We run the cleaning service in a group of hospitals with our own machines and repair workshop. Disinfecting by hand ties up staff every night, so we need a self-driving robot that fogs hypochlorous solution among people and shines UV-C lamps in empty rooms.

1. We need 120 robots a year, at a build cost of 9,000 euros or less each.
2. The maker is a sheet-metal and assembly shop. It can't pay for large injection moulds, and two fitters build each robot.
3. It carries 14 litres and fogs at least 1.5 litres an hour. The fog leaves at least 1.2 m above the floor, and none is aimed at the person at its screen.
4. It has at least 80 W of UV-C lamp power. The lamps go out when somebody comes near, even if the software hangs.
5. It works five hours on a charge, at 200 W on average. Our docks charge 25.6 V packs at 29 V and 8 A, through two sprung contacts 44 mm apart, 165 mm above the floor and 25 mm proud of a low box, 100 mm deep.
6. Full, it travels at 0.7 m/s, climbs 5° ramps and crosses 10 mm sills going forward. On a wet, level floor it stops from full speed within 0.4 m. It holds on a ramp without power, and can be pushed away with a flat battery.
7. With all that sticks out, it is at most 600 mm long, 550 mm wide and 1,600 mm high. We aim at 70 kg dry, for our lifting gear.
8. A 100 N push at its top, from any side, full or empty, must not tip it over.
9. The solution corrodes metal. Neither leaks nor fog may harm the electrics.
10. Our technicians must be able to take out and clean the tank and fogging parts, and reach the electrics, with ordinary hand tools. The drain takes our hoses' male G1/4 thread.

# The design

**What a night's work adds up to**

My tally of the layout below is about 78 kg dry, so I size the drive for 92 kg with 14 litres aboard. On a 5° ramp, with a rolling coefficient of 0.02, that takes 92 × 9.81 × (0.087 + 0.02) = 97 N.

Five hours at 200 W is 1,000 Wh. A 25.6 V, 50 Ah lithium iron phosphate pack gives 1,024 Wh from 80 % of its charge. That works only if fog and lamps never run together: the atomiser draws 110 W, and four lamp ballasts draw 112 W.

**Fog from the top, light from the sides**

Compressed-air nozzles would add a noisy compressor that needs upkeep. An ultrasonic atomiser makes 1.8 L/h for its 110 W, so I take that.

Lamps on a mast would shine all round, but they would take the fog's place and stand where they get knocked. I set two 25 W tubes into each side, in bays 48 mm deep with mirror stainless reflectors and wire guards. The price is that front and rear stay dark, so the robot must drive past what it treats. Infrared presence sensors on the four chamfers open the lamp relay directly, without software.

**Wet behind, electrics in front**

With the electrics above the tank, the fog's riser would have to pass through them. Instead, a 2 mm aluminium bulkhead runs from floor plate to deck. Board, computer, motor driver, converter and tilt switch hang on its front. Tank, pump and mist chamber lie behind it, with the potted ballasts. It has gaps of 1.5 mm at its edges, so it stops splashes but is no gas seal. The battery lies lowest, between the wheels. A drip tray under the tank drains through a pipe past the battery to the floor.

The mist chamber hangs above the tank, so its overflow returns by gravity. A pump lifts 0.5 L/min, and a standpipe keeps about 39 mm of liquid over the atomiser's discs. A fan draws outside air through a filter and a closed duct, so the chamber has no opening into the cabinet. The fog rises through a 75 mm pipe into a hollow column and leaves by three nozzles, left, right and rear. What condenses runs back. The pot is 316 stainless, its lid PVC, tank and column HDPE.

**Grip and brakes on wet floors**

Geared motors beside the wheels would take the battery's room. Two bought hub motors with 170 mm tyres avoid that. Each needs 97 × 0.085 / 2 = 4.1 N m on the ramp, or 5.3 N m while accelerating at 0.3 m/s². They are rated at 5.5 N m and peak at 14. Top speed is 150 rpm, and 0.8 m/s needs 90.

Four castors keep the laser scanner level. Rigid drive wheels among them could lose the floor at a sill, so each wheel sits on a sprung trailing arm with 11 mm of travel each way. The spring's 283 N acts 50 mm behind the pivot and the axle lies 108 mm behind it, which gives 131 N. With the weight of wheel and arm, each tyre carries about 170 N. The pivot is only 45 mm high, so each newton of forward drive adds 45/108 = 0.42 N of load. At a friction of 0.3 the tyres then pull 117 N, enough for steady climbing on a wet ramp but not for the full acceleration.

The axle is 16 mm with a flat and a cable bore. With half the laden weight on one tyre it sees 450 N × 42 mm / 352 mm³ = 54 MPa, without notch or jolts, which the motor's maker must confirm.

Spring-applied brakes of 6 N m hold 2 × 6 / 0.085 = 141 N, against 79 N of downhill pull. Two knobs at the back release them by cable when the pack is flat. Rolling then takes about 18 N on the level.

**A tall body on a small base**

The castors must clear skirt and bumpers as they swing, so their base is narrow. Eight feet of 8 mm steel, 11 mm above the floor, catch the robot as it tilts. Their toes reach 246 mm to each side. In front and behind they stop 8 mm inside the bumpers' faces, so that the bumpers touch first.

A 100 N push at the head acts 426 mm above the column's foot. Its screws stand 110 mm apart, so two of them take 100 × 426 / (2 × 110) = 194 N each. Pushed diagonally, one alone takes 100 × 426 / 156 = 273 N. They pass the plastic deck on steel spacers and bear on a 3 mm plate, on a welded frame of 25 mm square tube. Above, their rivet nuts sit in the column's 3 mm HDPE floor; its pull-out and creep must still be worked out.

**Shells for 120 a year**

The skins come to about 1.3 m². In 1.2 mm steel that is 12 kg; in 1.5 mm aluminium it would be under 6. The cost aim decides for steel, which is cheaper and spot-welds easily in this shop. It costs most of the excess weight.

Column and head are one rotationally moulded piece, so there is no seam between them to leak. Tank and air duct are made the same way. This asks for even walls and round corners, with holes drilled afterwards. Deck, plinth and drip tray are vacuum-formed, with 3 to 5° of draft on deck and tray. Only the nozzles are injection-moulded: the tool is small and makes 360 a year. The swing arms are milled from 6061, as 240 a year pay for no forging die.

**Leads, building and cleaning**

Motor leads rise through grommets in chassis and floor plate and pass the bulkhead in bushes. Lamp leads plug into their ballasts from the back. Each safety sensor loop has its own lead, and a broken one reads as tripped.

The fitters build the base first, then skirt, floor plate, frame and bulkhead. They lower the cabinet over the frame, then add deck and column. Mist chamber and tank follow from the back, and come out the same way. With the back panel off, the tank is held by a bar with two thumb screws, two quick couplings and the plugs of its float switches. The chamber slides out on its shelf. A front hatch opens on the electrics.

**Check against the brief**

1. Cost: not costed yet; it must be before release. Steel skins, bought hub motors and low-cost tools serve it.
2. Maker's limits: met for tools, as there is no large injection mould; the fitters' hours are not costed.
3. Fog: 212 × 282 × 235 mm up to the sight slot's end is 14.0 litres, met. Outlets at 1,387 mm with none in front, met. The atomiser is rated at 1.8 L/h, but some fog condenses, so output is to be tested. So is warming: 110 W for five hours could heat a full 14 litres by 34 °C if nothing were lost, and more as the tank empties. The solution's limit must be asked of the buyer.
4. Lamps: 100 W, met. The cut-out needs no software; its coverage is to be tested.
5. Running time: 1,024 / 200 = 5.1 hours by sum; the real draw is to be tested. Dock: met; the contacts lie 9 mm inside the bumper's face, within reach of the dock's 25 mm. The rear nozzle overhangs the bumper by 27 mm, which the dock's depth allows.
6. Speed: 0.8 m/s forward, met. Ramp: 117 N of wet grip against 97 N, met. Sills: missed from a standstill, as the front castors carry about 281 N and need 0.93 of it to mount 10 mm, 261 N against 117 N of wet grip. Larger castors and more load on the tyres must cure this. With a run-up, sills are to be tested, as the feet clear 10 mm by only 1 mm. Stopping: wet tyres give 91 N and the castors' rolling 12 N, so 103 / 92 = 1.1 m/s², which is 0.32 m with 40 ms of delay; met. Down a wet 5° ramp it would need over 1 m, so ramps are descended slowly: the computer must slow the robot before each edge on its map, and beyond 2.5° a tilt switch holds the driver to 0.05 m/s downhill, without software. At (103 − 79) / 92 = 0.26 m/s² it then stops in 7 mm; from 0.1 m/s it would take 23 mm, more than the bumpers' depth of 19 mm. On 2.5° it brakes at (103 − 39) / 92 = 0.7 m/s², which is 0.49 m from full speed, within the 0.6 m that the scanner must see free. An edge missing from the map stays a risk, as the switch trips only on the ramp. Holding: met on a dry ramp; missed on a wet one, where the tyres grip with about 90 N against 79 N, which is to be tested and too thin among people. Stiffer springs must shift load from castors to tyres: for 1.5 × 79 = 119 N each tyre needs about 223 N instead of 170 N. The castors keep the robot from rocking, so the springs have to be sized together with the wider castor base of point 8. Flat battery: met.
7. Size: about 520 × 492 × 1,442 mm, met. Mass: missed, at about 78 kg. Aluminium skins would still leave about 72 kg, and point 8 adds some: is the buyer's lifting gear rated for more than 78 kg?
8. Tipping: missed when empty. I estimate 103 N forward and 102 N sideways, but only 90 N backward and 88 N on the worst diagonal. Full, the least is about 101 N. All are to be tested. A larger skirt, for which the brief leaves room, must be the cure; I kept it small for tight rooms. Feet and castors must move out with it, on the worst diagonal by 12 × 1,442 / (78 × 9.81) = 23 mm and a margin.
9. Dry electrics: missed. How well the bulkhead stops splashes is to be tested, because of its gaps. Fog would pass them, and the deck's rim and the floor plate's edge and holes too, so the electrics' bay must be sealed all round, hatch included, and its heat be tested. The battery and the switches behind the bulkhead need sealing too. Corrosion: not shown. Chlorine can pit even 316, and zinc-plated and bare aluminium parts stand in the wet bay; samples must be soaked in the buyer's solution.
10. Service and G1/4 drain: met, with thumb screws, hex keys, a screwdriver for the hose clips and a female valve outlet.

**Open points**

The model that follows doesn't have these yet:
- Release waits for the broader stance, tyre grip, sill crossing, corrosion proof, cost and fog-tight electrics.
- Hoisting waits for the buyer's answer.

design.py (build123d, millimetres) builds the pieces and their assembly, and ends with product, the parts list, where each made piece names the folder of its shop programs. Its other words: bodies: what moves as one, the first standing still; joins: how the copies of a body hold; joints: a tree, each at 0 in the pose drawn; stops: copies that meet at the end of a range; couples: gears, screws, belts and cables; rolls: how it runs on the floor; springs: their two ends; cables: drawn only; order: each copy with the way it comes from, and how far; show: about six seconds of the product at work; along: threaded on before the wire is fixed; carries: the load of its use; yearly: how many are made in a year; spec: the ratings, loads, sizes and flows of such a product; drives: what moves each axis; tools: tool points with their payload. Part 1 of 5:

FILE: design.py
import functools
import math

from build123d import *

# The screen side is the front, +x; the robot's left is +y.

# Plan of skirt and cabinet
FRONT, REAR, SIDE = 243, -210, 238
FRONT_HALF, SIDE_FRONT = 134, 156
REAR_CUT = 46
RETURN_HALF = 160  # half the opening behind the back panels
BACK_HALF = 184
SKIN, CORNER_R = 1.2, 8

# Skirt
SKIRT_Z, SKIRT_TOP, SEAM_Z = 35, 257, 258
SKIRT_END_Z = 75  # in front, the castors swing out under this edge
REAR_LIFT = 3  # behind, they trail further under it, so edge and bumper lie this much higher
SKIRT_RAMP = (22, 7)  # where the edge rises, from the middle of a chamfer
SLOT_X, SLOT_Z = 135, (186, 220)
BUMPER_Z, BUMPER_H, BUMPER_OUT = 87, 24, 19
BUMPER_LEAD = 14  # the hole passes its plug
BUMPER_CORNER, BUMPER_WING = 16, 112  # a corner connector's legs, and the length on each chamfer
SONAR_PITCH, SONAR_D, HATCH_SONAR_D = 21, 14, 11
BAND_SONAR_Z, SIDE_SONAR = 240, (20, 140)

# Cabinet and hatch
CABINET_TOP, CHAMFER_TOP, FRONT_TOP = 960, 935, 803  # under the deck's rim
HEM_SCREWS, HEM_Z = (-95, 69), 265
PRESENCE_Z, PRESENCE_D = 789, 12
HATCH_Z, HATCH_WING, HATCH_R, HATCH_GAP = (365, 700), 93, 20, 1
HATCH_SCREW, TONGUE_Z = (77, 683), 339  # from the front corner, and high
HATCH_SONAR = (40, 655)
WINDOW, WINDOW_Z = (54, 20), 659

# Lamp bays
BAY_X, BAY_Z = -5, 654
BEZEL, BEZEL_R, BEZEL_T = (222, 548), 10, 1.5
BAY, BAY_BACK, BAY_DEPTH, MIRROR_T = (178, 500), (138, 440), 48, 1
BAY_STUDS = (202, 220)  # across and up
LAMP_PITCH, LAMP_OUT = 70, 24  # the axis lies so far before the reflector's back
LAMP_L, LAMP_D, LAMP_CAP, LAMP_PINS = 437.4, 28, 12, 12.7  # T8 tube with G13 caps
HOLDER_D, HOLDER_L = 36, 35
BRACKET_T = 1.5
WIRE, HOOP_R, HOOP_LEG, HOOP_Z, EYE_R = 2.5, 29, 17, 203, 3

EYE_STEM, GUARD_ROD_AT = 5, 55
LEDGE, TONGUE, LEDGE_T = (39, 355), (120, 56), 2

# Deck and screen
DECK_TOP, DECK_RIM, DECK_T, DECK_GAP, DECK_R, DECK_DRAFT = 984, 950, 3, 1.5, 7, 3
DECK_TRIM = 0.4  # the cutter leaves an upright land at the rim
SLOPE_X, SLOPE = 150, 59
RIM_X, RIM_SLOPE = 138, 56
SCREEN, SCREEN_T, SCREEN_DOWN, GLASS = (264, 176), 6, 91, (218, 140)
SCREEN_CASE, SCREEN_DEEP, VESA = (232, 148), 26, 75  # VESA 75 behind the deck
STOP_AT, STOP_D, STOP_HEAD, STOP_RISE, STOP_TRAVEL = (-118, -195), 16, 28, 22.5, 4
STOP_GUARD_D, STOP_GUARD_H, STOP_GUARD_FLOOR = 42, 26, 1.5

# Plinth, column and head; rows are height and half width
COLUMN_X, WALL = -60, 3
PLINTH_TOP, PLINTH, PLINTH_R = 1016, (232, 218), (42, 35)
FOOT_Z, FOOT_TOP, FOOT, FOOT_R = PLINTH_TOP + 0.4, 1029, (220, 206), (35, 30)
COLUMN_HALF, HEAD_R = 85, 145
COLUMN_SHAPE = (1.01, 1.03, 1.08, 1.07, 1.01, 0.99, 1.01)  # its radius over the half width, every 15 degrees from the front
FLARE_ROWS = [(1195, COLUMN_HALF), (1245, 87), (1276, 94), (1300, 108), (1315, 127), (1324, 140), (1334, HEAD_R - 0.1)]
BAND_TOP, HEAD_TOP, CROWN_R = 1416, 1442, 14
NOZZLE_Z, NOZZLE_ROOT, NOZZLE_MOUTH, NOZZLE_RISE = 1366, 82, 56, 30
MOUTH_OUT, MOUTH_UP, MOUTH_BORE = 184, 21, 36
NOZZLE_WALL, NOZZLE_SOCKET = 2.5, 14
NOZZLE_WAYS = (90, 180, 270)

# Chassis and castors
CHASSIS_Z, CHASSIS_T, CHASSIS_INSET = 100, 5, 4
CASTORS = [(x, side * y) for x, y in ((192, 110), (-168, 156)) for side in (1, -1)]
CASTOR_D, CASTOR_W, CASTOR_TRAIL, CASTOR_PLATE, CASTOR_HOLES, CASTOR_T = 75, 25, 30, (67, 77), (51.5, 61.5), 2.5
WELD_NUT, WELD_NUT_HOLE = (14, 6.5), 10.5  # DIN 929 M8
POST_X, PILLAR_Y, PILLAR_D = (120, -150), 205, 20
FLOOR_TOP, FLOOR_T, FLOOR_FLANGE = 254, 3, (-125, 100)
SCANNER_X, SCANNER_HOLES, SCANNER_DECK_T, SCANNER_POST_D = 182, 72, 2, 10
SCANNER_POSTS = [(x, side * y) for x, y in ((170, 196), (231, 123)) for side in (1, -1)]
LUG, LUG_T, LUG_HOLE, SIDE_LUG_X = (30, 24), 2, 15, -110
BACK_SCREW_Y, SKIRT_BACK_SCREWS = 174, (125, 215)
CONTACT_Z, CONTACT_PITCH, CONTACT_BOSS, CONTACT_BASE, CONTACT_SCREWS = 165, 44, (84, 30, 8), (112, 40, 10), 98
CONTACT_R, CONTACT_HOLE = 6, 6.2
PILLAR_TAP, SCANNER_POST_TAP = (8, 20), (5, 13)  # thread and depth
DOCK_EYE_Z, SOCKET_AT, SOCKET_D = 208, (90, 130), 20  # GX20
DROP_SENSORS, DROP_DOWN, DROP_WINDOW = ((195, 122, 15), (-183, 138, 165)), 30, 18  # x, y and heading; they see the floor 400 ahead, outside the track
DROP_BRACKET, DROP_BRACKET_T, DROP_HOLE = (20, 33, 24), 2, 21  # foot, leg and width
MOTOR_GROMMETS = [(113, 85), (113, -85)]
FLOOR_GROMMETS = [*MOTOR_GROMMETS, (165, -70), (113, 130)]
MOTOR_GROMMET_D, FLOOR_GROMMET_D, SCANNER_GROMMET_D, DRIVER_WAY = 18, 32, 16, 8

# Anti-tip feet
TIP_TOES = ((251, 60, 35), (168, 234, 60), (-112, 246, 90), (-219, 100, 145))  # x, y and heading; as far out as leaves the bumpers their stroke, and clear of the castors' swing
TIP_GAP = 11  # over the floor; they pass a 10 mm sill and a 5 degree ramp
TIP_TOE, TIP_KNEE, TIP_ROOT, TIP_ROOT_X, TIP_TAB, TIP_T = (20, 10), (-9, 20), 40, -45, 20, 8  # the knee lies under the skirt's edge
TIP_CAP_T, TIP_CAP_H = 2, 10

# Drive wheels and suspension
AXLE_X, WHEEL_D, WHEEL_W, TRACK, RIM_D = 0, 170, 46, 396, 134
AXLE_D, AXLE_FLAT = 16, 7  # the flat lies so far over the middle
PIVOT_X, PIVOT_Z, PIN_D, BUSH_D, BUSH_L = 108, 45, 10, 12, 10  # low, so that driving and braking change the tyre's load little
ARM_Y, ARM_W, ARM_HALF, ARM_UNDER, ARM_SWING = 140, 32, 13, 3, 5.8
AXLE_BOSS, CAP_SCREWS, CAP_T, CAP_GAP = 48, 32, 8, 0.3
ROD_X, ROD_D, ROD_HEAD, ROD_HOLE, ROD_PLAY = 58, 10, (20, 4), 15, 6  # the arm has this play to each of its rubber stops
ROD_HOLE_BACK = 0.5  # the hole lies so far behind the rod, as it moves forward when the arm rises
SPRING_D, SPRING_WIRE, SPRING_COILS, SPRING_FREE, SPRING_L, SEAT_DEEP = 28, 3.6, 5, 52, 40, 2
SPRING_CAP, CAP_SPIGOT, BUMP_D, PAD = (32, 4), (20, 6), 19, (20, 3)
RUBBER_BORE = ROD_D - 0.4
ARM_TAP, FORK_TAP, ROD_TAP = 14, 14, 18  # depths of their M6 threads
FORK, FORK_GAP, FORK_FLOOR, FORK_SCREWS = (24, 58, 67), 34.2, 18, 46

# Hand release of the brakes
RELEASE_Y, RELEASE_Z, RELEASE_TAB = 146, 150, 26  # on tabs of the skirt, beside the battery's way out
RELEASE_D, RELEASE_TRAVEL, RELEASE_L, RELEASE_THREAD = 10, 20, 34, 10
RELEASE_KNOB, RELEASE_COLLAR, RELEASE_STEM = (20, 7, 14), (14, 3), 5  # the knob's diameter and its two faces
LEVER_R, LEVER_T, LEVER_EAR = 60, 2.5, (40, 4, 8)  # the ear that stops the cable's sheath: how far aside, thickness and width

# Battery
BATTERY, BATTERY_X, BATTERY_SHEET = (220, 232, 132), -15, 1.5
BATTERY_GRIP, BATTERY_GRIP_Y = (36, 16, 110), -65
BATTERY_CLAMP_T, BATTERY_CLAMP_W, BATTERY_LIP = 3, 70, 30
BATTERY_SCREWS = (BATTERY[0] + 32, 44)

# Foam pads and gaskets are squeezed by a third, rubber washers by 15 %
FOAM_PAD, FOAM_T, FOAM_GAP, GASKET_T, GASKET_GAP = (24, 60), 3, 2, 2, 1.7

# Frame
POST_Y, TUBE, TUBE_T, PLATE_T, FOOT_T = 170, 25, 1.5, 3, 5
FRAME_FOOT, FRAME_FOOT_Y = (36, 68), 19  # its middle lies so far outside the post's
SHELF_TOP, TOP_RAIL_X, STOP_EAR, STOP_EAR_HOLE = 773, 60, 42, 25
SHELF_R, SHELF_X, SHELF_HALF, SHELF_SCREW_X, SHELF_LEDGE_W = 148, (-135, 70), 156, -115, 15  # the shelf slides out between the rear posts
BALLAST_PLATE_Z, BALLAST_PLATE_T = (538, 735), 2
BALLAST, BALLAST_X, BALLAST_Z, BALLAST_HOLES = (126, 40, 24), -57, (577, 621), 144
COLUMN_BOLTS, RIVET_HOLE, RIVET_HEAD, DECK_SPACER_D = 110, 7, 1, 8
STAY_Z, STAY_D, STAY_T = 930, 12, 3

# Tank and mist chamber
TANK, TANK_R, TANK_T = (220, 290, 255), 20, 4
SUMP, SUMP_OUT, SUMP_R, SUMP_BLEND = (80, 50, 50), 18, 10, 4
DRIP, DRIP_X, DRIP_R, DRIP_T, DRIP_H, DRIP_FLANGE, DRIP_DRAFT = (290, 292), -52, 12, 2, 16, 7, 5
SPILL_AT, SPILL_D, SPILL_Z = (-80, -130), 16, 90
RUNNER, RUNNER_Y, RUNNER_T = (40, 40, 200), 75, 2
STRAP_Z, STRAP_T, STRAP_W, STRAP_FOOT, TANK_BAR, TANK_PADS = 460, 2, 30, 32, (364, 36, 14), 180
TANK_BAR_EAR = (36, 24)
BOSS, BOSS_PILOT = (28, 8), 19
LEVELS_UP, TOP_PORT_X, SUCTION_Y = (45, 215), -125, -110  # the hoses are coupled at the rear, clear of the pot
HAND_HOLE_X, HAND_HOLE, TANK_NECK, NECK_THREAD = -75, 94, (114, 4), (100, 4, 14)
FILL_AT, FILL_Z, FILL_D, FILL_BORE, FILL_BEND, FILL_SCREWS = (-115, 98), 725, 38, 32, 40, 70
FILL_RISE, FILL_OUT, FILL_BEAD = 50, 6, (0.8, 5)  # the mouth looks upward, for a funnel or a can's spout
POT_X, POT_R, POT_DEEP, POT_T, POT_CORNER, LID_R, LID_T, LID_BOLTS = -15, 105, 145, 1, 5, 129, 10, 123.5
LID_GROOVE = (115.5, 8)  # radius and width
ATOMISER, ATOMISER_AT, ATOMISER_HOLES, DISC_D = (140, 70, 33), (-22, 8), 100, 20
STANDPIPE_AT, STANDPIPE_H, WEEP_D = (0, -72), 73, 1.5
STANDPIPE_FOOT, STANDPIPE_D, STANDPIPE_BORE, STANDPIPE_TAP = (22, 16), 16, 10, 12.5
FAN_AT, INLET_AT, GLAND_AT, LID_SCREW_FROM = (57, 0), (45, -75), (-40, -82), 42
FAN, FAN_T, FAN_HOLES, FAN_BORE, FILTER_T = 80, 25, 71.5, 76, 6
DUCT, DUCT_Y, DUCT_T, DUCT_R, DUCT_BEND = (60, 50), 78, 3, 6, (10, 88)  # it runs beside the riser to the back panel
DUCT_HOOD, DUCT_MOUTH, DUCT_FLARE, DUCT_PLUG = 96, 96, (20, 60), 10  # its width over the fan and at the panel; the flare, from the rear end
INTAKE_D, INTAKE_GASKET, INTAKE_GASKET_T, INTAKE_GAP = 64, (84, 66), 6, 4
BAFFLE, BAFFLE_SCREWS = (70, 96, 20), 114
PUMP_X, PUMP_Z, PUMP_OUT, PUMP_HEAD, PUMP_HOLES = 85, 690, 20, 38, [(-48, 24), (-48, -24)]
HOSE_BORE, HOSE_D, HOSE_BEND, BARB_HEX, BARB_L, BARB_ROOT = 8, 12, 30, 6, 22, 8.3
ELBOW, COUPLING, COUPLING_STEM = 16, (19, 14), 10  # an elbow's width; a quick coupling's socket
RISER_D, RISER_T, RISER_Z, RISER_WAY, PVC_T = 75, 3, 870, 90, 2  # the way through deck and top plate clears the weld
OUTLET_L, SLEEVE_Z, SLEEVE_L, SLEEVE_D = 90, 822, 90, 83
BRANCH_D, BRANCH_BORE, BRANCH_L, BRANCH_PILOT, GLUE_GAP = 40, 32, 62, (38, 31), 0.1
SEAL, SEAL_GROOVE = (37, 2), (5, 7.6)  # O-ring; its groove, from the branch pipe's end

# Electronics tray and back panel
TRAY_Z, TRAY_T, TRAY_LIP, TRAY_GAP, TRAY_SCREW_ZS = 545, 2, 12, 1.5, (400, 690, 930)  # the tray parts the wet bay from the electrics, wall to wall
LOW_WAY_Z, HIGH_WAY_Z, HIGH_WAY_Y, LOW_WAY_YS = 300, 850, 138, (85, 130)
BOARD, BOARD_AT, BOARD_T, BOARD_UP = (230, 130), (-45, 88), 1.6, 8
BOARD_HOLES = [(x, y) for x in (-110, -37, 37, 110) for y in (-60, 60)]
PORT_ROW = ("computer", "link", "hatch sonar", "skirt sonar", "front edge", "band sonar", "front right drop", "front left drop", "rear right drop", "low level", "high level",
            "right presence", "left presence", "rear left drop", "rear edge")
PORTS = {"brakes": (-68, 44), "pump": (-42, 44), "fan": (-25, 44), "atomiser": (36, 44), "supply": (54, 50), "lamps": (100, 44),
         "key": (-107, 8), "stop": (-107, -10), "screen": (-107, -30), "coil": (107, 4), "remote": (107, -12), "enable": (107, -30), "dock": (-52, -24),
         "pack": (-28, -32), "inlet": (26, -32),
         **{name: (15 * k - 105, -50) for k, name in enumerate(PORT_ROW)}}
COMPUTER, COMPUTER_AT, COMPUTER_HOLES = (150, 110, 42), (-70, -85), (166, 80)
DRIVER, DRIVER_AT, DRIVER_HOLES = (124, 97, 31), (92, -90), (100, 109)
CONVERTER, CONVERTER_AT, CONVERTER_HOLES = (100, 80, 36), (126, 25), (50, 92)
CONTACTOR_AT, CONTACTOR_HOLES = (108, 122), 56
TILT, TILT_AT, TILT_HOLES = (38, 30, 18), (40, -4), 50  # between board and driver
BACK_SCREWS, KEY_AT, SPEAKERS, SPEAKER_HOLES = (300, 600, 900), (-110, 925), [(25, 900), (115, 900)], 76
VENT, VENT_PITCH, VENT_ROWS = (4, 40), 12, ((64, 400), (64, 820))  # they air the wet bay; none lies under the filler
SIGHT_SLOT, SIGHT_AT = (10, 210), (-60, 430)  # the level shows through the tank's wall; the slot ends at full

# Sensors and other bought units
SONAR_CASE, CAMERA, SCANNER, SENSOR_L, DROP_L = (45, 20, 12), (90, 25, 25), (56, 33), 22, (12, 18)
CONTACTOR, PUMP_MOTOR, SPEAKER, SCANNER_LUG_T = (40, 56), (36, 70), (62, 40, 20), 3
KEY_RIM, KEY_DEEP, KEY_HOLE, KEY_NOTCH = 9, 45, 22.3, (3.2, 24.1)  # IEC 60947-5-1
HUB_AXLE, HUB_SHOULDER, HUB_BEARING, HUB_GAP_R, HUB_STACK = 76, 42, (17, 35, 10), 58, 25  # 6003 bearings
BRAKE_R, BRAKE_Z, HUB_NECK = 50, (-39, -25, -22), 22  # magnet and disc, inboard of the wheel's middle
FILL_NECK, FILL_FLANGE, FILL_TAIL, FILL_THREAD, FILL_WALL = (50, 50), (86, 104, 3), 32, (36, 3, 12), 4
FILL_CAP, FILL_BOSS = 42, (10, 9)
VALVE_L, VALVE_THREAD, VALVE_BALL, VALVE_BORE, VALVE_H = 42, 9, 14, 7, 27
SCREEN_GASKET_W, SCREEN_CLAMP_T = 6, 3
ANTENNA, ANTENNA_AT = (16, 60, 6), (-170, 35)  # behind the plastic deck, beside the screen and above the steel skin
HOLDER_NIPPLE, PIN_L = 10, 7

# Clearance holes to ISO 273, wider where bends or welds lie between the holes, and the sheet holes of clinch parts
CLEAR = {3: 3.4, 4: 4.5, 5: 5.5, 6: 6.6, 8: 9}
WIDE = {3: 4, 4: 5.5, 5: 6.6, 8: 10}
PITCH = {3: 0.5, 4: 0.7, 5: 0.8, 6: 1, 8: 1.25, 10: 1.5}
CLINCH_HOLE, STANDOFF_HOLE = {3: 4.2, 4: 5.4}, 4.2
PIPE_D, PIPE_PITCH = 13.157, 1.337  # G1/4

UP = (Align.CENTER, Align.CENTER, Align.MIN)
DOWN = (Align.CENTER, Align.CENTER, Align.MAX)
SIDES = (1, -1)
X, Y, Z = Vector(1, 0, 0), Vector(0, 1, 0), Vector(0, 0, 1)
FLIP = Rot(180, 0, 0)

# The plan's corners, anticlockwise from the right rear
PLAN = [(REAR, REAR_CUT - SIDE), (REAR + REAR_CUT, -SIDE), (SIDE_FRONT, -SIDE), (FRONT, -FRONT_HALF)]
PLAN += [(x, -y) for x, y in PLAN[::-1]]
WRAP = [(REAR, -RETURN_HALF), *PLAN, (REAR, RETURN_HALF)]
CHAMFER_L = math.dist(PLAN[2], PLAN[3])

# Heights and places that follow from the sizes
CHASSIS_TOP, AXLE_Z = CHASSIS_Z + CHASSIS_T, WHEEL_D / 2
SKIRT_REAR_Z, REAR_BUMPER_Z = SKIRT_END_Z + REAR_LIFT, BUMPER_Z + REAR_LIFT
ARM_AXLE, ARM_ROD = (AXLE_X - PIVOT_X, AXLE_Z - PIVOT_Z), ROD_X - PIVOT_X
SPRING_Z = PIVOT_Z + ARM_HALF - SEAT_DEEP
SPRING_TOP, ROD_Z = SPRING_Z + SPRING_L, PIVOT_Z - ARM_UNDER - ROD_PLAY - PAD[1]
ROD_L, BUMP_L = CHASSIS_Z - ROD_Z, SPRING_L - CAP_SPIGOT[1] - ROD_PLAY
PILLARS = [(x, side * PILLAR_Y) for x in POST_X for side in SIDES]
FRAME_X, FRAME_L = sum(POST_X) / 2, POST_X[0] - POST_X[1]
POST_Z = (FLOOR_TOP + FOOT_T, DECK_TOP - DECK_T - PLATE_T)
FRAME_BACK = POST_X[1] - TUBE / 2 - RIVET_HEAD  # the faces of the rear posts' rivet nuts
TANK_X, TANK_Z = FRAME_BACK + FOAM_GAP + TANK[0] / 2, FLOOR_TOP + DRIP_T + RUNNER[1]
TANK_TOP = TANK_Z + TANK[2]
STRAP_H, STAY_L = TANK_X + TANK[0] / 2 - POST_X[1] - TUBE / 2, FRAME_BACK - REAR - SKIN
COLUMN_Z = DECK_TOP + RIVET_HEAD
RISER_L, SPILL_L = COLUMN_Z + WALL - RISER_Z, FLOOR_TOP + DRIP_T - SPILL_Z
POT_Z = SHELF_TOP - POT_DEEP  # its underside
LID_Z = SHELF_TOP + POT_T
RISER_AT, STANDPIPE_R = (COLUMN_X - POT_X, 0), STANDPIPE_D / 2 - 0.1
PUMP_Y, SHELF_SCREW_Y = POST_Y - TUBE / 2 - BALLAST_PLATE_T, POST_Y - (TUBE + SHELF_LEDGE_W) / 2
DUCT_Z, DUCT_END = LID_Z + LID_T + FAN_T, REAR + INTAKE_GAP
INTAKE_AT = (-DUCT_Y, DUCT_Z + DUCT_MOUTH / 2)  # on the back panel
LAMP_XS = (-LAMP_PITCH / 2, LAMP_PITCH / 2)
LEVER_SWING = round(math.degrees(RELEASE_TRAVEL / LEVER_R))


def sin(angle):
    return math.sin(math.radians(angle))


def cos(angle):
    return math.cos(math.radians(angle))


def tan(angle):
    return math.tan(math.radians(angle))


def grid(a, b, x=0, y=0):
    return [(x + i * a / 2, y + j * b / 2) for i in SIDES for j in SIDES]


def facing(at, way, across=None):
    """A place whose z points along way; its x is level, and its y upward on a wall."""
    way = Vector(way).normalized()
    return Plane(at, across or (Z.cross(way) if abs(way.Z) < 0.999 else X), way).location


def on_wall(start, end, along, z):
    """A place on the outside of the wall between two corners of the plan, the middle if along is None."""
    a, b = Vector(*start), Vector(*end)
    way = (b - a).normalized()
    out = way.cross(Z) if way.cross(Z).dot(a) > 0 else Z.cross(way)
    return facing(((a + b) / 2 if along is None else a + way * along) + Z * z, out)


def front_chamfer(side, along, z):
    return on_wall((FRONT, side * FRONT_HALF), (SIDE_FRONT, side * SIDE), along, z)


def rear_chamfer(side, z):
    return on_wall((REAR, side * (SIDE - REAR_CUT)), (REAR + REAR_CUT, side * SIDE), None, z)


def side_wall(side, x, z):
    return facing((x, side * SIDE, z), Y * side)


def back_wall(y, z):
    return facing((REAR - SKIN, y, z), -X)


def behind(place, depth):
    """The place that lies depth behind another and faces the other way."""
    return place * Location((0, 0, -depth), (0, 180, 0))


def shifted(points, by, closed=False):
    """A polyline moved to its left."""
    spots = [Vector(*p) for p in points]
    ends = spots[-1:] + spots + spots[:1] if closed else spots
    lefts = [Z.cross((b - a).normalized()) for a, b in zip(ends, ends[1:])]
    lefts = lefts if closed else [lefts[0], *lefts, lefts[-1]]
    return [tuple(p + (a + b) * (by / (1 + a.dot(b))))[:2] for p, a, b in zip(spots, lefts, lefts[1:])]


def bent(points, t, r):
    """The section of a sheet that lies left of a polyline, with the inside radius r at its bends."""
    other = shifted(points, t)
    with BuildSketch() as section:
        Polygon(*points, *other[::-1], align=None)
        for a, b, c, twin in zip(points, points[1:], points[2:], other[1:]):
            left = (Vector(*b) - Vector(*a)).cross(Vector(*c) - Vector(*b)).Z > 0
            for corner, radius in ((b, r + t * left), (twin, r + t * (not left))):
                fillet(section.vertices().sort_by_distance((*corner, 0))[0], radius)
    return section.sketch


def fold(plane, width, angle, t, r):
    """The bend at the x axis of a flat that ends there, and the plane of the flange beyond; a positive angle folds up."""
    hinge = Axis(plane.from_local_coords((0, 0, t + r if angle > 0 else -r)), plane.x_dir * math.copysign(1, angle))
    end = plane * (Plane.XZ * Face.make_rect(width, t).moved(Pos(0, t / 2)))
    return Solid.revolve(end, abs(angle), hinge), Plane(Face.make_rect(1, 1, plane).rotate(hinge, abs(angle)).center(), plane.x_dir, plane.z_dir.rotate(hinge, abs(angle)))


def section(points):
    """Half the section of a round piece, from points (radius, height)."""
    with BuildSketch(Plane.XZ) as half:
        Polygon(*points, align=None)
    return half.sketch


def plan(inset, r):
    with BuildSketch() as outline:
        Polygon(*shifted(PLAN, inset, closed=True), align=None)
        fillet(outline.vertices(), r)
    return outline.sketch


def hat(half, high, foot, t, r):
    """The section of a hat on its feet, half wide and high inside."""
    return bent([(-half - foot, 0), (-half, 0), (-half, high), (half, high), (half, 0), (half + foot, 0)], t, r)


def wire_path(at, way, toward, moves):
    """The centre line of bent wire; moves are ("FEED", mm), ("TURN", degrees) and ("BEND", degrees, radius)."""
    at, edges = Vector(at), []
    for word, amount, *radius in moves:
        if word == "FEED":
            edges.append(Edge.make_line(at, at := at + way * amount))
        elif word == "TURN":
            toward = toward.rotate(Axis((0, 0, 0), way), amount)
        else:
            spot = lambda a: at + way * (radius[0] * sin(a)) + toward * (radius[0] * (1 - cos(a)))
            edges.append(Edge.make_three_point_arc(at, spot(amount / 2), spot(amount)))
            at, way, toward = spot(amount), way * cos(amount) + toward * sin(amount), toward * cos(amount) - way * sin(amount)
    return Wire(edges)


# ---------------------------------------------------------------- base

LUGS = [*(side_wall(side, SIDE_LUG_X, CHASSIS_TOP) for side in SIDES), *(front_chamfer(side, None, CHASSIS_TOP) for side in SIDES)]
LUG_SCREWS = [tuple((place * Pos(0, 0, -SKIN - LUG_HOLE)).position)[:2] for place in LUGS]
CASTOR_SCREWS = [p for x, y in CASTORS for p in grid(*CASTOR_HOLES, x, y)]
FORK_HOLES = [(PIVOT_X, side * ARM_Y + k * FORK_SCREWS / 2) for side in SIDES for k in SIDES]
RODS = [(ROD_X, side * ARM_Y) for side in SIDES]
BAND_SONARS = [front_chamfer(1, None, BAND_SONAR_Z), front_chamfer(-1, None, BAND_SONAR_Z), facing((FRONT, 0, BAND_SONAR_Z), X)]
SIDE_SONARS = [side_wall(side, *SIDE_SONAR) for side in SIDES]
SKIRT_CLINCHES = [facing((REAR + SKIN, side * BACK_SCREW_Y, z), X) for side in SIDES for z in SKIRT_BACK_SCREWS]
SCANNER_SCREWS = [(SCANNER_X, side * SCANNER_HOLES / 2) for side in SIDES]
SCANNER_WAY_Z = SLOT_Z[0] + 16
DROP_BRACKETS = [Pos(x, side * y, FLOOR_TOP - FLOOR_T) * Rot(0, 0, side * heading) for x, y, heading in DROP_SENSORS for side in SIDES]
DROP_EYE = facing((-DROP_HOLE * sin(DROP_DOWN), 0, -DROP_HOLE * cos(DROP_DOWN)), (cos(DROP_DOWN), 0, -sin(DROP_DOWN)))
DROPS = [bracket * DROP_EYE for bracket in DROP_BRACKETS]
TIP_FEET = [Pos(x, side * y, TIP_GAP + TIP_CAP_T) * Rot(0, 0, side * heading) * Pos(-TIP_CAP_T, 0) * Rot(90, 0, 0) for x, y, heading in TIP_TOES for side in SIDES]
TIP_H = CHASSIS_Z - TIP_GAP - TIP_CAP_T
RELEASES = [facing((REAR, side * RELEASE_Y, RELEASE_Z), -X) for side in SIDES]


def make_chassis_plate():
    notch = TRACK / 2 + BRAKE_Z[0] - 4
    with BuildPart() as plate:
        with BuildSketch():
            add(plan(CHASSIS_INSET, 10))
            for side in SIDES:
                with Locations((AXLE_X + 2.5, side * (notch + 50))):  # wheel and brake, which move forward as they rise
                    RectangleRounded(WHEEL_D + 12, 100, 5, mode=Mode.SUBTRACT)
                with Locations((AXLE_X + 2.5, side * (ARM_Y + 20))):  # the axle's cap
                    RectangleRounded(AXLE_BOSS + 16, ARM_W + 48, 5, mode=Mode.SUBTRACT)
            tapped = ((LUG_SCREWS, 5), (grid(*BATTERY_SCREWS, BATTERY_X), 5))
            plain = ((CASTOR_SCREWS, WELD_NUT_HOLE), (PILLARS, CLEAR[8]), (FORK_HOLES + RODS, CLEAR[6]), (SCANNER_POSTS, CLEAR[5]), (MOTOR_GROMMETS, MOTOR_GROMMET_D), ([SPILL_AT], SPILL_D + 2))
            for spots, d in tapped + plain:
                with Locations(*spots):
                    Circle(d / 2, mode=Mode.SUBTRACT)
        extrude(amount=CHASSIS_T)
        with Locations(*[Pos(0, 0, -CHASSIS_Z) * foot * Pos(TIP_ROOT_X, TIP_H) for foot in TIP_FEET]):
            Box(TIP_TAB + 0.4, 2 * CHASSIS_T, TIP_T + 0.4, mode=Mode.SUBTRACT)
    return plate.part


def make_anti_tip_foot():
    """About its toe's outer corner."""
    wide, high = TIP_TOE
    with BuildPart() as foot:
        with BuildSketch():
            Polygon((0, 0), (0, high), TIP_KNEE, (TIP_ROOT_X + TIP_ROOT / 2, TIP_H), (TIP_ROOT_X - TIP_ROOT / 2, TIP_H), (-wide, high), (-wide, 0), align=None)
            with Locations((TIP_ROOT_X, TIP_H)):
                Rectangle(TIP_TAB, CHASSIS_T, align=(Align.CENTER, Align.MIN))
        extrude(amount=TIP_T / 2, both=True)
    return foot.part


def arm_outline():
    """The swing arm from the side, about its pivot."""
    (x, z), half = ARM_AXLE, AXLE_BOSS / 2
    top, slot = z + AXLE_FLAT - CAP_GAP, AXLE_D / 2 + 0.02
    root, heel, knee, waist = (x + half, ARM_HALF), (x - half, top - half), (x + slot, -ARM_UNDER), (-2 * ARM_HALF, -ARM_UNDER)
    with BuildSketch() as outline:
        with BuildLine():
            Polyline((0, ARM_HALF), root, (x + half, top), (x + slot, top), (x + slot, z))
            ThreePointArc((x + slot, z), (x, z - slot), (x - slot, z))
            Polyline((x - slot, z), (x - slot, top), (x - half, top), heel, knee, waist, (0, -ARM_HALF))
            ThreePointArc((0, -ARM_HALF), (ARM_HALF, 0), (0, ARM_HALF))
        make_face()
        for corner, r in ((root, 12), (heel, 10), (knee, 20), (waist, 30)):
            fillet(outline.vertices().sort_by_distance((*corner, 0))[0], r)
    return outline.sketch


def make_swing_arm():
    with BuildPart() as arm:
        extrude(Plane.XZ * arm_outline(), amount=ARM_W / 2, both=True)
        with Locations(*[facing((0, side * ARM_W / 2, 0), Y * side) for side in SIDES]):
            CounterSinkHole(BUSH_D / 2, BUSH_D / 2 + 0.4, counter_sink_angle=90)  # H7, for the bushes
        with Locations((ARM_ROD, 0, ARM_HALF)):
            Hole(SPRING_D / 2 + 0.5, SEAT_DEEP)
        with Locations((ARM_ROD - ROD_HOLE_BACK, 0, ARM_HALF)):
            Hole(ROD_HOLE / 2, ARM_HALF + ARM_UNDER)
        with Locations(*[(ARM_AXLE[0] + k * CAP_SCREWS / 2, 0, ARM_AXLE[1] + AXLE_FLAT - CAP_GAP) for k in SIDES]):
            Hole(3, ARM_TAP)
    return arm.part


def make_axle_cap():
    """Presses on the flat of the motor's axle."""
    with BuildPart() as cap:
        with BuildSketch():
            RectangleRounded(AXLE_BOSS + 2, ARM_W, 3)
            with GridLocations(CAP_SCREWS, 0, 2, 1):
                Circle(CLEAR[6] / 2, mode=Mode.SUBTRACT)
        extrude(amount=CAP_T)
    return cap.part


def fork_outline():
    """The pivot fork from the front, about the middle of its foot."""
    with BuildSketch(Plane.YZ) as outline:
        Rectangle(*FORK[1:], align=(Align.CENTER, Align.MAX))
        with Locations((0, -FORK_FLOOR)):
            RectangleRounded(FORK_GAP, FORK[2], 12, align=(Align.CENTER, Align.MAX), mode=Mode.SUBTRACT)
    return outline.sketch


def make_pivot_fork():
    """Hangs under the chassis."""
    with BuildPart() as fork:
        extrude(fork_outline(), amount=FORK[0] / 2, both=True)
        with Locations(facing((0, -FORK[1] / 2, PIVOT_Z - CHASSIS_Z), -Y)):
            CounterSinkHole(PIN_D / 2, PIN_D / 2 + 0.4, counter_sink_angle=90)
        with GridLocations(0, FORK_SCREWS, 1, 2):
            Hole(3, FORK_TAP)
    return fork.part


PIN_R, PIN_GROOVE, PIN_HEAD = PIN_D / 2 - 0.02, (FORK[1] + 0.1, FORK[1] + 1.15), (15, 3)
PIN_END = PIN_GROOVE[1] + 2.85


def make_pivot_pin():
    """Grooved for a DIN 6799 clip of 8."""
    with BuildPart() as pin:
        revolve(section([(0, -PIN_HEAD[1]), (PIN_HEAD[0] / 2, -PIN_HEAD[1]), (PIN_HEAD[0] / 2, 0), (PIN_R, 0), (PIN_R, PIN_GROOVE[0]), (4, PIN_GROOVE[0]),
                         (4, PIN_GROOVE[1]), (PIN_R, PIN_GROOVE[1]), (PIN_R, PIN_END - 0.8), (PIN_R - 0.8, PIN_END), (0, PIN_END)]), Axis.Z)
    return pin.part


def make_guide_rod():
    """Hangs from the chassis by an M6 screw, which also draws the spring up."""
    with BuildPart() as rod:
        Cylinder(ROD_HEAD[0] / 2, ROD_HEAD[1], align=DOWN)
        Cylinder(ROD_D / 2, ROD_L, align=UP)
        chamfer(rod.edges().group_by(Axis.Z)[-1], 0.5)
        with Locations((0, 0, ROD_L)):
            Hole(3, ROD_TAP)
    return rod.part


def make_spring_cap():
    with BuildPart() as cap:
        Cylinder(SPRING_CAP[0] / 2, SPRING_CAP[1], align=UP)
        Cylinder(CAP_SPIGOT[0] / 2, CAP_SPIGOT[1], align=DOWN)
        chamfer(cap.edges().group_by(Axis.Z)[0], 0.8)
        Hole(ROD_D / 2 + 0.1)
    return cap.part


def make_suspension_spring():
    with BuildPart() as spring:
        Cylinder(SPRING_D / 2, SPRING_L, align=UP)
        Hole(SPRING_D / 2 - SPRING_WIRE)
    return spring.part


def make_rebound_pad():
    with BuildPart() as pad:
        Cylinder(PAD[0] / 2, PAD[1], align=UP)
        Hole(RUBBER_BORE / 2)
    return pad.part


PILLAR_L, SCANNER_POST_L = FLOOR_TOP - FLOOR_T - CHASSIS_TOP, SLOT_Z[0] - SCANNER_DECK_T - CHASSIS_TOP


def spacer(d, length, thread, deep):
    with BuildPart() as bar:
        Cylinder(d / 2, length, align=UP)
        chamfer(bar.edges().filter_by(GeomType.CIRCLE), 0.5)
        with Locations(facing((0, 0, 0), -Z), Pos(0, 0, length)):
            Hole(thread / 2, deep)
    return bar.part


def make_pillar():
    return spacer(PILLAR_D, PILLAR_L, *PILLAR_TAP)


def make_scanner_post():
    return spacer(SCANNER_POST_D, SCANNER_POST_L, *SCANNER_POST_TAP)


def make_battery_tray():
    half, t = BATTERY[1] / 2 + 2 * BATTERY_SHEET, BATTERY_SHEET
    with BuildPart() as tray:
        extrude(Plane.YZ * bent([(-half, 20), (-half, 0), (half, 0), (half, 20)], t, t), amount=BATTERY[0] / 2 - 15, both=True)
        with BuildSketch():
            RectangleRounded(BATTERY_SCREWS[0] + 18, BATTERY_CLAMP_W, 4)
        extrude(amount=t)
        with GridLocations(*BATTERY_SCREWS, 2, 2):
            Hole(CLEAR[5] / 2)
    return tray.part


def make_battery_clamp():
    """About the pack's middle. Only the rear one has a pad."""
    x, high, t = -BATTERY[0] / 2 - 0.5, BATTERY[2] + FOAM_GAP, BATTERY_CLAMP_T
    with BuildPart() as clamp:
        extrude(Plane.XZ * bent([(x - 24, 0), (x, 0), (x, high), (x + BATTERY_LIP, high)], t, t), amount=BATTERY_CLAMP_W / 2, both=True)
        with Locations((-BATTERY_SCREWS[0] / 2, 0)), GridLocations(0, BATTERY_SCREWS[1], 1, 2):
            Hole(WIDE[5] / 2)
    return clamp.part


def make_foam_pad():
    with BuildPart() as pad:
        with BuildSketch():
            RectangleRounded(*FOAM_PAD, 2)
        extrude(amount=FOAM_T)
    return pad.part


def pair(place):
    """The places of a sonar's sender and receiver."""
    return [place * Pos(k * SONAR_PITCH / 2, 0) for k in SIDES]


def make_skirt():
    """The strip over the slot is parted for bending, then butt-welded and ground flush."""
    with BuildPart() as skirt:
        extrude(Plane.XY.offset(SKIRT_Z) * bent(WRAP, SKIN, CORNER_R), amount=SKIRT_TOP - SKIRT_Z)
        with Locations((SLOT_X, 0, SLOT_Z[0])):
            Box(FRONT, 3 * SIDE, SLOT_Z[1] - SLOT_Z[0], align=(Align.MIN, Align.CENTER, Align.MIN), mode=Mode.SUBTRACT)
        for place, way, edge in [corner for side in SIDES for corner in ((front_chamfer(side, None, 0), -side, SKIRT_END_Z), (rear_chamfer(side, 0), side, SKIRT_REAR_Z))]:
            with BuildSketch(Plane(place)):
                Polygon((-way * SKIRT_RAMP[0], SKIRT_Z), (-way * SKIRT_RAMP[1], edge), (way * 80, edge), (way * 80, SKIRT_Z), align=None)
            extrude(amount=30, both=True, mode=Mode.SUBTRACT)
        with Locations((FRONT, 0)):
            Box(CORNER_R, 2 * FRONT_HALF, SKIRT_END_Z, align=UP, mode=Mode.SUBTRACT)
        with Locations(*[spot for place in BAND_SONARS + SIDE_SONARS for spot in pair(place)]):
            Hole(SONAR_D / 2 + 0.1, 2 * SKIN)
        with Locations(*SKIRT_CLINCHES):
            Hole(CLINCH_HOLE[4] / 2, 2 * SKIN)
        for side in SIDES:  # tabs for the release knobs
            with BuildSketch(Plane.YZ.offset(REAR)), Locations((side * RETURN_HALF, RELEASE_Z)):
                SlotCenterToCenter(2 * (RETURN_HALF - RELEASE_Y), RELEASE_TAB)
                with Locations((side * (RELEASE_Y - RETURN_HALF), 0)):
                    Circle(RELEASE_D / 2 + 0.1, mode=Mode.SUBTRACT)
            extrude(amount=SKIN)
        with Locations(facing((FRONT, 0, BUMPER_Z), X)):  # the bumper's lead
            Hole(BUMPER_LEAD / 2, 2 * SKIN)
    return skirt.part


def make_skirt_lug():
    with BuildPart() as lug:
        extrude(Plane.YZ * bent([(LUG[1], 0), (0, 0), (0, -LUG[1])], LUG_T, LUG_T), amount=LUG[0] / 2, both=True)
        with Locations(facing((0, LUG_T, -LUG_HOLE), Y)):
            Hole(WIDE[5] / 2, LUG_T)
    return lug.part


def make_skirt_back():
    with BuildPart() as back:
        with BuildSketch():
            with Locations((0, (SKIRT_REAR_Z + SKIRT_TOP) / 2)):
                RectangleRounded(2 * BACK_HALF, SKIRT_TOP - SKIRT_REAR_Z, 3)
            with Locations((0, CONTACT_Z)):
                RectangleRounded(CONTACT_BOSS[0] + 0.6, CONTACT_BOSS[1] + 0.6, CONTACT_R, mode=Mode.SUBTRACT)
            for half, heights, d in ((CONTACT_SCREWS / 2, [CONTACT_Z], CLEAR[4]), (BACK_SCREW_Y, SKIRT_BACK_SCREWS, WIDE[4]), (RELEASE_Y, [RELEASE_Z], RELEASE_KNOB[0] + 2)):
                with Locations(*[(k * half, z) for k in SIDES for z in heights]):
                    Circle(d / 2, mode=Mode.SUBTRACT)
            with Locations(*pair(Pos(0, BAND_SONAR_Z))):
                Circle(SONAR_D / 2 + 0.1, mode=Mode.SUBTRACT)
            beams = [Plane.YZ.offset(REAR).intersect(Axis(place.position, Plane(place).z_dir)) for place in DROPS[2:]]
            for spots, d in (([(0, REAR_BUMPER_Z)], BUMPER_LEAD), ([(0, DOCK_EYE_Z)], PRESENCE_D + 0.2), ([SOCKET_AT], SOCKET_D + 0.2), ([(p.Y, p.Z) for p in beams], DROP_WINDOW)):
                with Locations(*spots):
                    Circle(d / 2, mode=Mode.SUBTRACT)
        extrude(amount=-SKIN)
    return back.part


def make_contact_block():
    with BuildPart() as block:
        for (long, wide, high), way in ((CONTACT_BASE, -1), (CONTACT_BOSS, 1)):
            with BuildSketch():
                RectangleRounded(long, wide, CONTACT_R)
            extrude(amount=way * high)
        for pitch, d in ((CONTACT_PITCH, CONTACT_HOLE), (CONTACT_SCREWS, 4)):
            with GridLocations(pitch, 0, 2, 1):
                Hole(d / 2)
    return block.part


CONTACT_HEAD, CONTACT_STEM = (22, 3), 30


def make_charging_contact():
    """M6 stem."""
    with BuildPart() as contact:
        revolve(section([(0, -CONTACT_HEAD[1]), (CONTACT_HEAD[0] / 2, -CONTACT_HEAD[1]), (CONTACT_HEAD[0] / 2, 0), (3, 0), (3, CONTACT_STEM - 0.6), (2.4, CONTACT_STEM), (0, CONTACT_STEM)]), Axis.Z)
    return contact.part


def make_scanner_deck():
    t, half = SCANNER_DECK_T, SIDE - SKIN - 0.8
    with BuildPart() as deck:
        extrude(plan(SKIN + 0.8, CORNER_R), amount=t)
        split(bisect_by=Plane.YZ.offset(SLOT_X + t))
        bend, wall = fold(Plane((SLOT_X + t, 0, 0), Y, Z), 2 * half, 90, t, t)
        add(bend)
        with BuildSketch(wall):  # the slot's back wall
            Rectangle(2 * half, FLOOR_TOP - FLOOR_T - SLOT_Z[0] - t - 2, align=(Align.CENTER, Align.MIN))
            with Locations((0, SCANNER_WAY_Z - SLOT_Z[0] - t)):
                Circle(SCANNER_GROMMET_D / 2, mode=Mode.SUBTRACT)
        extrude(amount=t)
        for spots, d in ((SCANNER_POSTS, CLEAR[5]), (SCANNER_SCREWS, CLINCH_HOLE[3])):
            with Locations(*spots):
                Hole(d / 2)
    return deck.part

def make_floor_plate():
    t, (x0, x1), edge = FLOOR_T, FLOOR_FLANGE, SIDE - SKIN - 2 * FLOOR_T
    with BuildPart() as floor:
        with BuildSketch():
            add(plan(SKIN + 1, CORNER_R))
            with Locations(*[((x0 + x1) / 2, side * SIDE) for side in SIDES]):
                Rectangle(x1 - x0 + 2 * t, 2 * (SIDE - edge), mode=Mode.SUBTRACT)
        extrude(amount=t)
        for side in SIDES:
            bend, flange = fold(Plane(((x0 + x1) / 2, side * edge, 0), X * side, Z), x1 - x0, 90, t, t)
            add(bend)
            with BuildSketch(flange):
                Rectangle(x1 - x0, HEM_Z + 9 - FLOOR_TOP - t, align=(Align.CENTER, Align.MIN))
            extrude(amount=t)
            with Locations(*[side_wall(side, x, HEM_Z - FLOOR_TOP + t) for x in HEM_SCREWS]):
                Hole(1.5, SKIN + t)
        for spots, d in ((PILLARS, CLEAR[8]), (FLOOR_GROMMETS, FLOOR_GROMMET_D), (SCANNER_SCREWS, DRIVER_WAY), ([SPILL_AT], SPILL_D + 8)):
            with Locations(*spots):
                Hole(d / 2)
    return floor.part


def make_drop_bracket():
    """Under the floor plate."""
    (foot, leg, wide), t = DROP_BRACKET, DROP_BRACKET_T
    with BuildPart() as bracket:
        extrude(Plane.XZ * bent([(foot, 0), (0, 0), (-leg * sin(DROP_DOWN), -leg * cos(DROP_DOWN))], t, t), amount=wide / 2, both=True)
        with Locations(DROP_EYE * Pos(0, 0, t)):
            Hole(6.1, t)
    return bracket.part


# ---------------------------------------------------------------- frame

POST_L, RAIL_L, CROSS_L, VENT_HOLE = POST_Z[1] - POST_Z[0], FRAME_L - TUBE, 2 * POST_Y - TUBE, 3.5
FRONT_POST_HOLES, REAR_POST_HOLES = ([(z - POST_Z[0], RIVET_HOLE) for z in heights] for heights in (TRAY_SCREW_ZS, (STRAP_Z, STAY_Z)))
SIDE_RAIL_HOLES, CROSS_RAIL_HOLES = [(RAIL_L / 2, VENT_HOLE)], [(CROSS_L / 2, VENT_HOLE)]
LID_SCREWS = [(LID_BOLTS * cos(a), LID_BOLTS * sin(a)) for a in range(LID_SCREW_FROM, 360, 60)]
BALLAST_SCREWS = [(BALLAST_X + k * BALLAST_HOLES / 2, z) for z in BALLAST_Z for k in SIDES]
PUMP_SCREWS = [(PUMP_X + x, PUMP_Z + z) for x, z in PUMP_HOLES]
SHELF_SCREWS = [(SHELF_SCREW_X, side * SHELF_SCREW_Y) for side in SIDES]


def square_tube(length, holes):
    """Along z, with holes (height, diameter) in the wall at +x."""
    with BuildPart() as tube:
        with BuildSketch():
            RectangleRounded(TUBE, TUBE, 2 * TUBE_T)
            RectangleRounded(TUBE - 2 * TUBE_T, TUBE - 2 * TUBE_T, TUBE_T, mode=Mode.SUBTRACT)
        extrude(amount=length)
        for z, d in holes:
            with Locations(facing((TUBE / 2, 0, z), X)):
                Hole(d / 2, 2 * TUBE_T)
    return tube.part


def make_front_post():
    return square_tube(POST_L, FRONT_POST_HOLES)


def make_rear_post():
    return square_tube(POST_L, REAR_POST_HOLES)


def make_side_rail():
    return square_tube(RAIL_L, SIDE_RAIL_HOLES)


def make_cross_rail():
    return square_tube(CROSS_L, CROSS_RAIL_HOLES)


def make_frame_foot():
    with BuildPart() as foot:
        with BuildSketch():
            with Locations((0, FRAME_FOOT_Y)):
                RectangleRounded(*FRAME_FOOT, 4)
            with Locations((0, PILLAR_Y - POST_Y)):
                Circle(WIDE[8] / 2, mode=Mode.SUBTRACT)
        extrude(amount=FOOT_T)
    return foot.part


def make_shelf():
    """About the pot's axis. It carries the whole mist chamber, and slides in on its ledges as far as the electronics tray."""
    with BuildPart() as shelf:
        with BuildSketch():
            with Locations((sum(SHELF_X) / 2 - POT_X, 0)):
                RectangleRounded(SHELF_X[1] - SHELF_X[0], 2 * SHELF_HALF, 8)
            Circle(SHELF_R)
            Circle(POT_R + POT_T + POT_CORNER, mode=Mode.SUBTRACT)
            for spots, d in ((LID_SCREWS, CLINCH_HOLE[4]), ([(x - POT_X, y) for x, y in SHELF_SCREWS], WIDE[4])):
                with Locations(*spots):
                    Circle(d / 2, mode=Mode.SUBTRACT)
        extrude(amount=PLATE_T)
    return shelf.part


def make_shelf_ledge():
    """About its nut; welded from below to a side rail, flush with its top."""
    with BuildPart() as ledge:
        with BuildSketch():
            with Locations((sum(SHELF_X) / 2 - SHELF_SCREW_X, 0)):
                Rectangle(SHELF_X[1] - SHELF_X[0], SHELF_LEDGE_W)
            Circle(CLINCH_HOLE[4] / 2, mode=Mode.SUBTRACT)
        extrude(amount=PLATE_T)
    return ledge.part


def make_top_plate():
    """Carries column and deck; its ear takes a blow on the stop button."""
    stop_x = STOP_AT[0] - COLUMN_X
    with BuildPart() as plate:
        with BuildSketch():
            with Locations((FRAME_X - COLUMN_X, 0)):
                RectangleRounded(FRAME_L + TUBE - 8, 2 * POST_Y + TUBE - 8, 4)
            with Locations((stop_x, STOP_AT[1] + STOP_EAR / 2)):
                SlotCenterToCenter(STOP_EAR, STOP_EAR, rotation=90)
            with Locations(((POST_X[1] + TOP_RAIL_X) / 2 - COLUMN_X, 0)), GridLocations(0, 230, 1, 2):
                RectangleRounded(160, 60, 15, mode=Mode.SUBTRACT)
            for spots, d in (([(0, 0)], RISER_WAY), ([(stop_x, STOP_AT[1])], STOP_EAR_HOLE), (grid(COLUMN_BOLTS, COLUMN_BOLTS), CLEAR[5])):
                with Locations(*spots):
                    Circle(d / 2, mode=Mode.SUBTRACT)
        extrude(amount=PLATE_T)
    return plate.part


def make_ballast_plate():
    z0, z1 = BALLAST_PLATE_Z
    with BuildPart() as plate:
        with BuildSketch():
            with Locations((FRAME_X, (z0 + z1) / 2)):
                RectangleRounded(FRAME_L, z1 - z0, 4)
            with Locations(*BALLAST_SCREWS, *PUMP_SCREWS):
                Circle(CLINCH_HOLE[4] / 2, mode=Mode.SUBTRACT)
        extrude(amount=BALLAST_PLATE_T / 2, both=True)
    return plate.part


TRAY_CLINCHES = [*grid(*COMPUTER_HOLES, *COMPUTER_AT), *grid(*DRIVER_HOLES, *DRIVER_AT), *grid(*CONVERTER_HOLES, *CONVERTER_AT),
                 *[(CONTACTOR_AT[0], CONTACTOR_AT[1] + k * CONTACTOR_HOLES / 2) for k in SIDES],
                 *[(TILT_AT[0] + k * TILT_HOLES / 2, TILT_AT[1]) for k in SIDES]]
BOARD_POSTS = [(BOARD_AT[0] + x, BOARD_AT[1] + y) for x, y in BOARD_HOLES]
TRAY_WAYS = [(side * y, z - TRAY_Z) for y, z in (*((y, LOW_WAY_Z) for y in LOW_WAY_YS), (HIGH_WAY_Y, HIGH_WAY_Z)) for side in SIDES]


def make_electronics_tray():
    """A bulkhead from floor plate to deck, with the electrics on its dry front face; its cable ways are stopped with sealing putty."""
    half, (z0, z1) = SIDE - SKIN - TRAY_GAP, (FLOOR_TOP + TRAY_GAP - TRAY_Z, DECK_TOP - DECK_T - TRAY_GAP - TRAY_Z)
    with BuildPart() as tray:
        extrude(Plane.XZ.offset(-z1) * bent([(-half, TRAY_LIP), (-half, 0), (half, 0), (half, TRAY_LIP)], TRAY_T, TRAY_T), amount=z1 - z0)
        with BuildSketch(), Locations(*[(side * (POST_Y + FRAME_FOOT_Y), z0) for side in SIDES]):
            RectangleRounded(FRAME_FOOT[1] + 2 * TRAY_GAP, 2 * FOOT_T, 1)
        extrude(amount=TRAY_T, mode=Mode.SUBTRACT)
        screws = [(side * POST_Y, z - TRAY_Z) for side in SIDES for z in TRAY_SCREW_ZS]
        for spots, d in ((screws, WIDE[5]), (TRAY_CLINCHES, CLINCH_HOLE[4]), (BOARD_POSTS, STANDOFF_HOLE), (TRAY_WAYS, FLOOR_GROMMET_D)):
            with Locations(*spots):
                Hole(d / 2)
    return tray.part


def make_control_board():
    with BuildPart() as board:
        with BuildSketch():
            Rectangle(*BOARD)
            with Locations(*BOARD_HOLES):
                Circle(1.6, mode=Mode.SUBTRACT)
        extrude(amount=BOARD_T)
    return board.part


# ---------------------------------------------------------------- tank and mist chamber

# In the tank's own coordinates: drain, low and high level, suction and return
TANK_PORTS = [facing((-TANK[0] / 2 - SUMP_OUT, 0, 0), -X), *(facing((-TANK[0] / 2, 0, z), -X) for z in LEVELS_UP),
              *(Pos(TOP_PORT_X - TANK_X, y, TANK[2]) for y in (SUCTION_Y, STANDPIPE_AT[1]))]
TANK_FILL, TANK_HAND_HOLE = Pos(FILL_AT[0] - TANK_X, FILL_AT[1], TANK[2]), Pos(HAND_HOLE_X - TANK_X, 0, TANK[2])
SPILL_HOLE = Pos(SPILL_AT[0] - DRIP_X, SPILL_AT[1], DRIP_T)
ATOMISER_SCREWS = [(ATOMISER_AT[0] + k * ATOMISER_HOLES / 2, ATOMISER_AT[1]) for k in SIDES]
BAFFLE_HOLES = [(RISER_AT[0], k * BAFFLE_SCREWS / 2) for k in SIDES]
PIPE_CLEAR, SPIGOT_H, SPIGOT_FLANGE = 13.5, 34, (50, 4)


def tank_block(wall):
    """The tank's outside, less wall; the sump straddles its lower rear edge."""
    with BuildPart() as sump:
        with Locations(((SUMP[0] - TANK[0]) / 2 - SUMP_OUT, 0)):
            Box(*(size - 2 * wall for size in SUMP))
        fillet(sump.edges(), SUMP_R - wall)
    with BuildPart() as block:
        with Locations((0, 0, wall)):
            Box(*(size - 2 * wall for size in TANK), align=UP)
        fillet(block.edges(), TANK_R - wall)
        add(sump.part)
        fillet(block.edges(Select.NEW), SUMP_BLEND + wall)
    return block.part


def make_tank():
    """14 litres, unpigmented. With its bar off and both hoses uncoupled it slides out at the back, and is cleaned through its hand hole."""
    with BuildPart() as tank:
        add(tank_block(0))
        add(tank_block(TANK_T), mode=Mode.SUBTRACT)
        for places, d in ((TANK_PORTS, BOSS_PILOT), ([TANK_FILL], FILL_D), ([TANK_HAND_HOLE], HAND_HOLE)):
            with Locations(*places):
                Hole(d / 2, 2 * TANK_T)
    return tank.part


def make_tank_boss():
    """Tapped G1/4."""
    with BuildPart() as boss:
        Cylinder(BOSS[0] / 2, BOSS[1], align=UP)
        Cylinder(BOSS_PILOT / 2 - 0.05, TANK_T, align=DOWN)
        chamfer(boss.edges().group_by(Axis.Z)[0], 0.5)
        Hole(PIPE_D / 2)
    return boss.part


def make_tank_spigot():
    r, (flange, high), (bead, long) = FILL_D / 2, SPIGOT_FLANGE, FILL_BEAD
    tail, crest = r + 0.3, SPIGOT_H - 3
    with BuildPart() as spigot:
        revolve(section([(0, -TANK_T), (r - 0.05, -TANK_T), (r - 0.05, 0), (flange / 2, 0), (flange / 2, high), (tail, high), (tail, crest - long),
                         (tail + bead, crest - long), (tail + bead, crest), (r - 1, SPIGOT_H), (0, SPIGOT_H)]), Axis.Z)
        Hole(FILL_BORE / 2)
    return spigot.part


def drip_block(wall):
    """The room in the drip tray, grown by wall."""
    with BuildPart() as block:
        with BuildSketch(Plane.XY.offset(DRIP_T - wall)):
            RectangleRounded(DRIP[0] + 2 * wall, DRIP[1] + 2 * wall, DRIP_R + wall)
        extrude(amount=DRIP_H - DRIP_T + wall, taper=-DRIP_DRAFT)
        fillet(block.edges().group_by(Axis.Z)[0], 6 + wall)
    return block.part


def make_drip_tray():
    """Lies under every port and hose, and drains through the spill pipe to the floor."""
    with BuildPart() as tray:
        add(drip_block(DRIP_T))
        with Locations((0, 0, DRIP_H)):
            Box(DRIP[0] + 2 * DRIP_FLANGE, DRIP[1] + 2 * DRIP_FLANGE, DRIP_T, align=DOWN)
        add(drip_block(0), mode=Mode.SUBTRACT)
        with Locations(SPILL_HOLE):
            Hole(SPILL_D / 2 + GLUE_GAP, DRIP_T)
    return tray.part


def make_tank_runner():
    with BuildPart() as runner:
        with BuildSketch():
            Rectangle(*RUNNER[:2])
            Rectangle(*(size - 2 * RUNNER_T for size in RUNNER[:2]), mode=Mode.SUBTRACT)
        extrude(amount=RUNNER[2] / 2, both=True)
    return runner.part


def make_tank_strap():
    """Runs level round the tank's sides and front, from one rear post to the other."""
    with BuildPart() as strap:
        extrude(Plane.XZ * hat(TANK[1] / 2 + 2, STRAP_H, STRAP_FOOT, STRAP_T, STRAP_T), amount=STRAP_W / 2, both=True)
    return strap.part


def make_tank_bar():
    """Across the rear posts; its pads press the tank into the strap."""
    long, wide, lip = TANK_BAR
    with BuildPart() as bar:
        extrude(Plane.YZ * bent([(-wide / 2, lip), (-wide / 2, 0), (wide / 2, 0), (wide / 2, lip)], STRAP_T, STRAP_T), amount=long / 2 - TANK_BAR_EAR[0], both=True)
        with BuildSketch():  # flat ears leave the fingers room at the thumb screws
            RectangleRounded(long, TANK_BAR_EAR[1], 4)
        extrude(amount=STRAP_T)
        with GridLocations(2 * POST_Y, 0, 2, 1):
            Hole(WIDE[5] / 2)
    return bar.part


def make_mist_pot():
    with BuildPart() as pot:
        revolve(Plane.XZ * bent([(0, 0), (POT_R + POT_T, 0), (POT_R + POT_T, POT_DEEP), (LID_R, POT_DEEP)], POT_T, POT_CORNER), Axis.Z)
        for spots, d in ((LID_SCREWS, CLEAR[4]), (ATOMISER_SCREWS, CLEAR[5]), ([STANDPIPE_AT], STANDPIPE_D)):
            with Locations(*spots):
                Hole(d / 2)
    return pot.part


def lid_band(wide):
    with BuildSketch() as band:
        Circle(LID_GROOVE[0] + wide / 2)
        Circle(LID_GROOVE[0] - wide / 2, mode=Mode.SUBTRACT)
    return band.sketch


def make_lid_gasket():
    """Closed-cell EPDM; the lid seats on the pot and squeezes it by a third."""
    with BuildPart() as gasket:
        extrude(lid_band(LID_GROOVE[1] - 1), amount=FOAM_T)
    return gasket.part


def sealing_washer(d, bore):
    with BuildPart() as washer:
        Cylinder(d / 2, GASKET_T, align=UP)
        Hole(bore / 2)
    return washer.part


def make_atomiser_gasket():
    return sealing_washer(16, CLEAR[5])


def make_port_gasket():
    """For G1/4."""
    return sealing_washer(19, PIPE_CLEAR)


WEEP = facing((STANDPIPE_R, 0, POT_T + WEEP_D / 2), X)
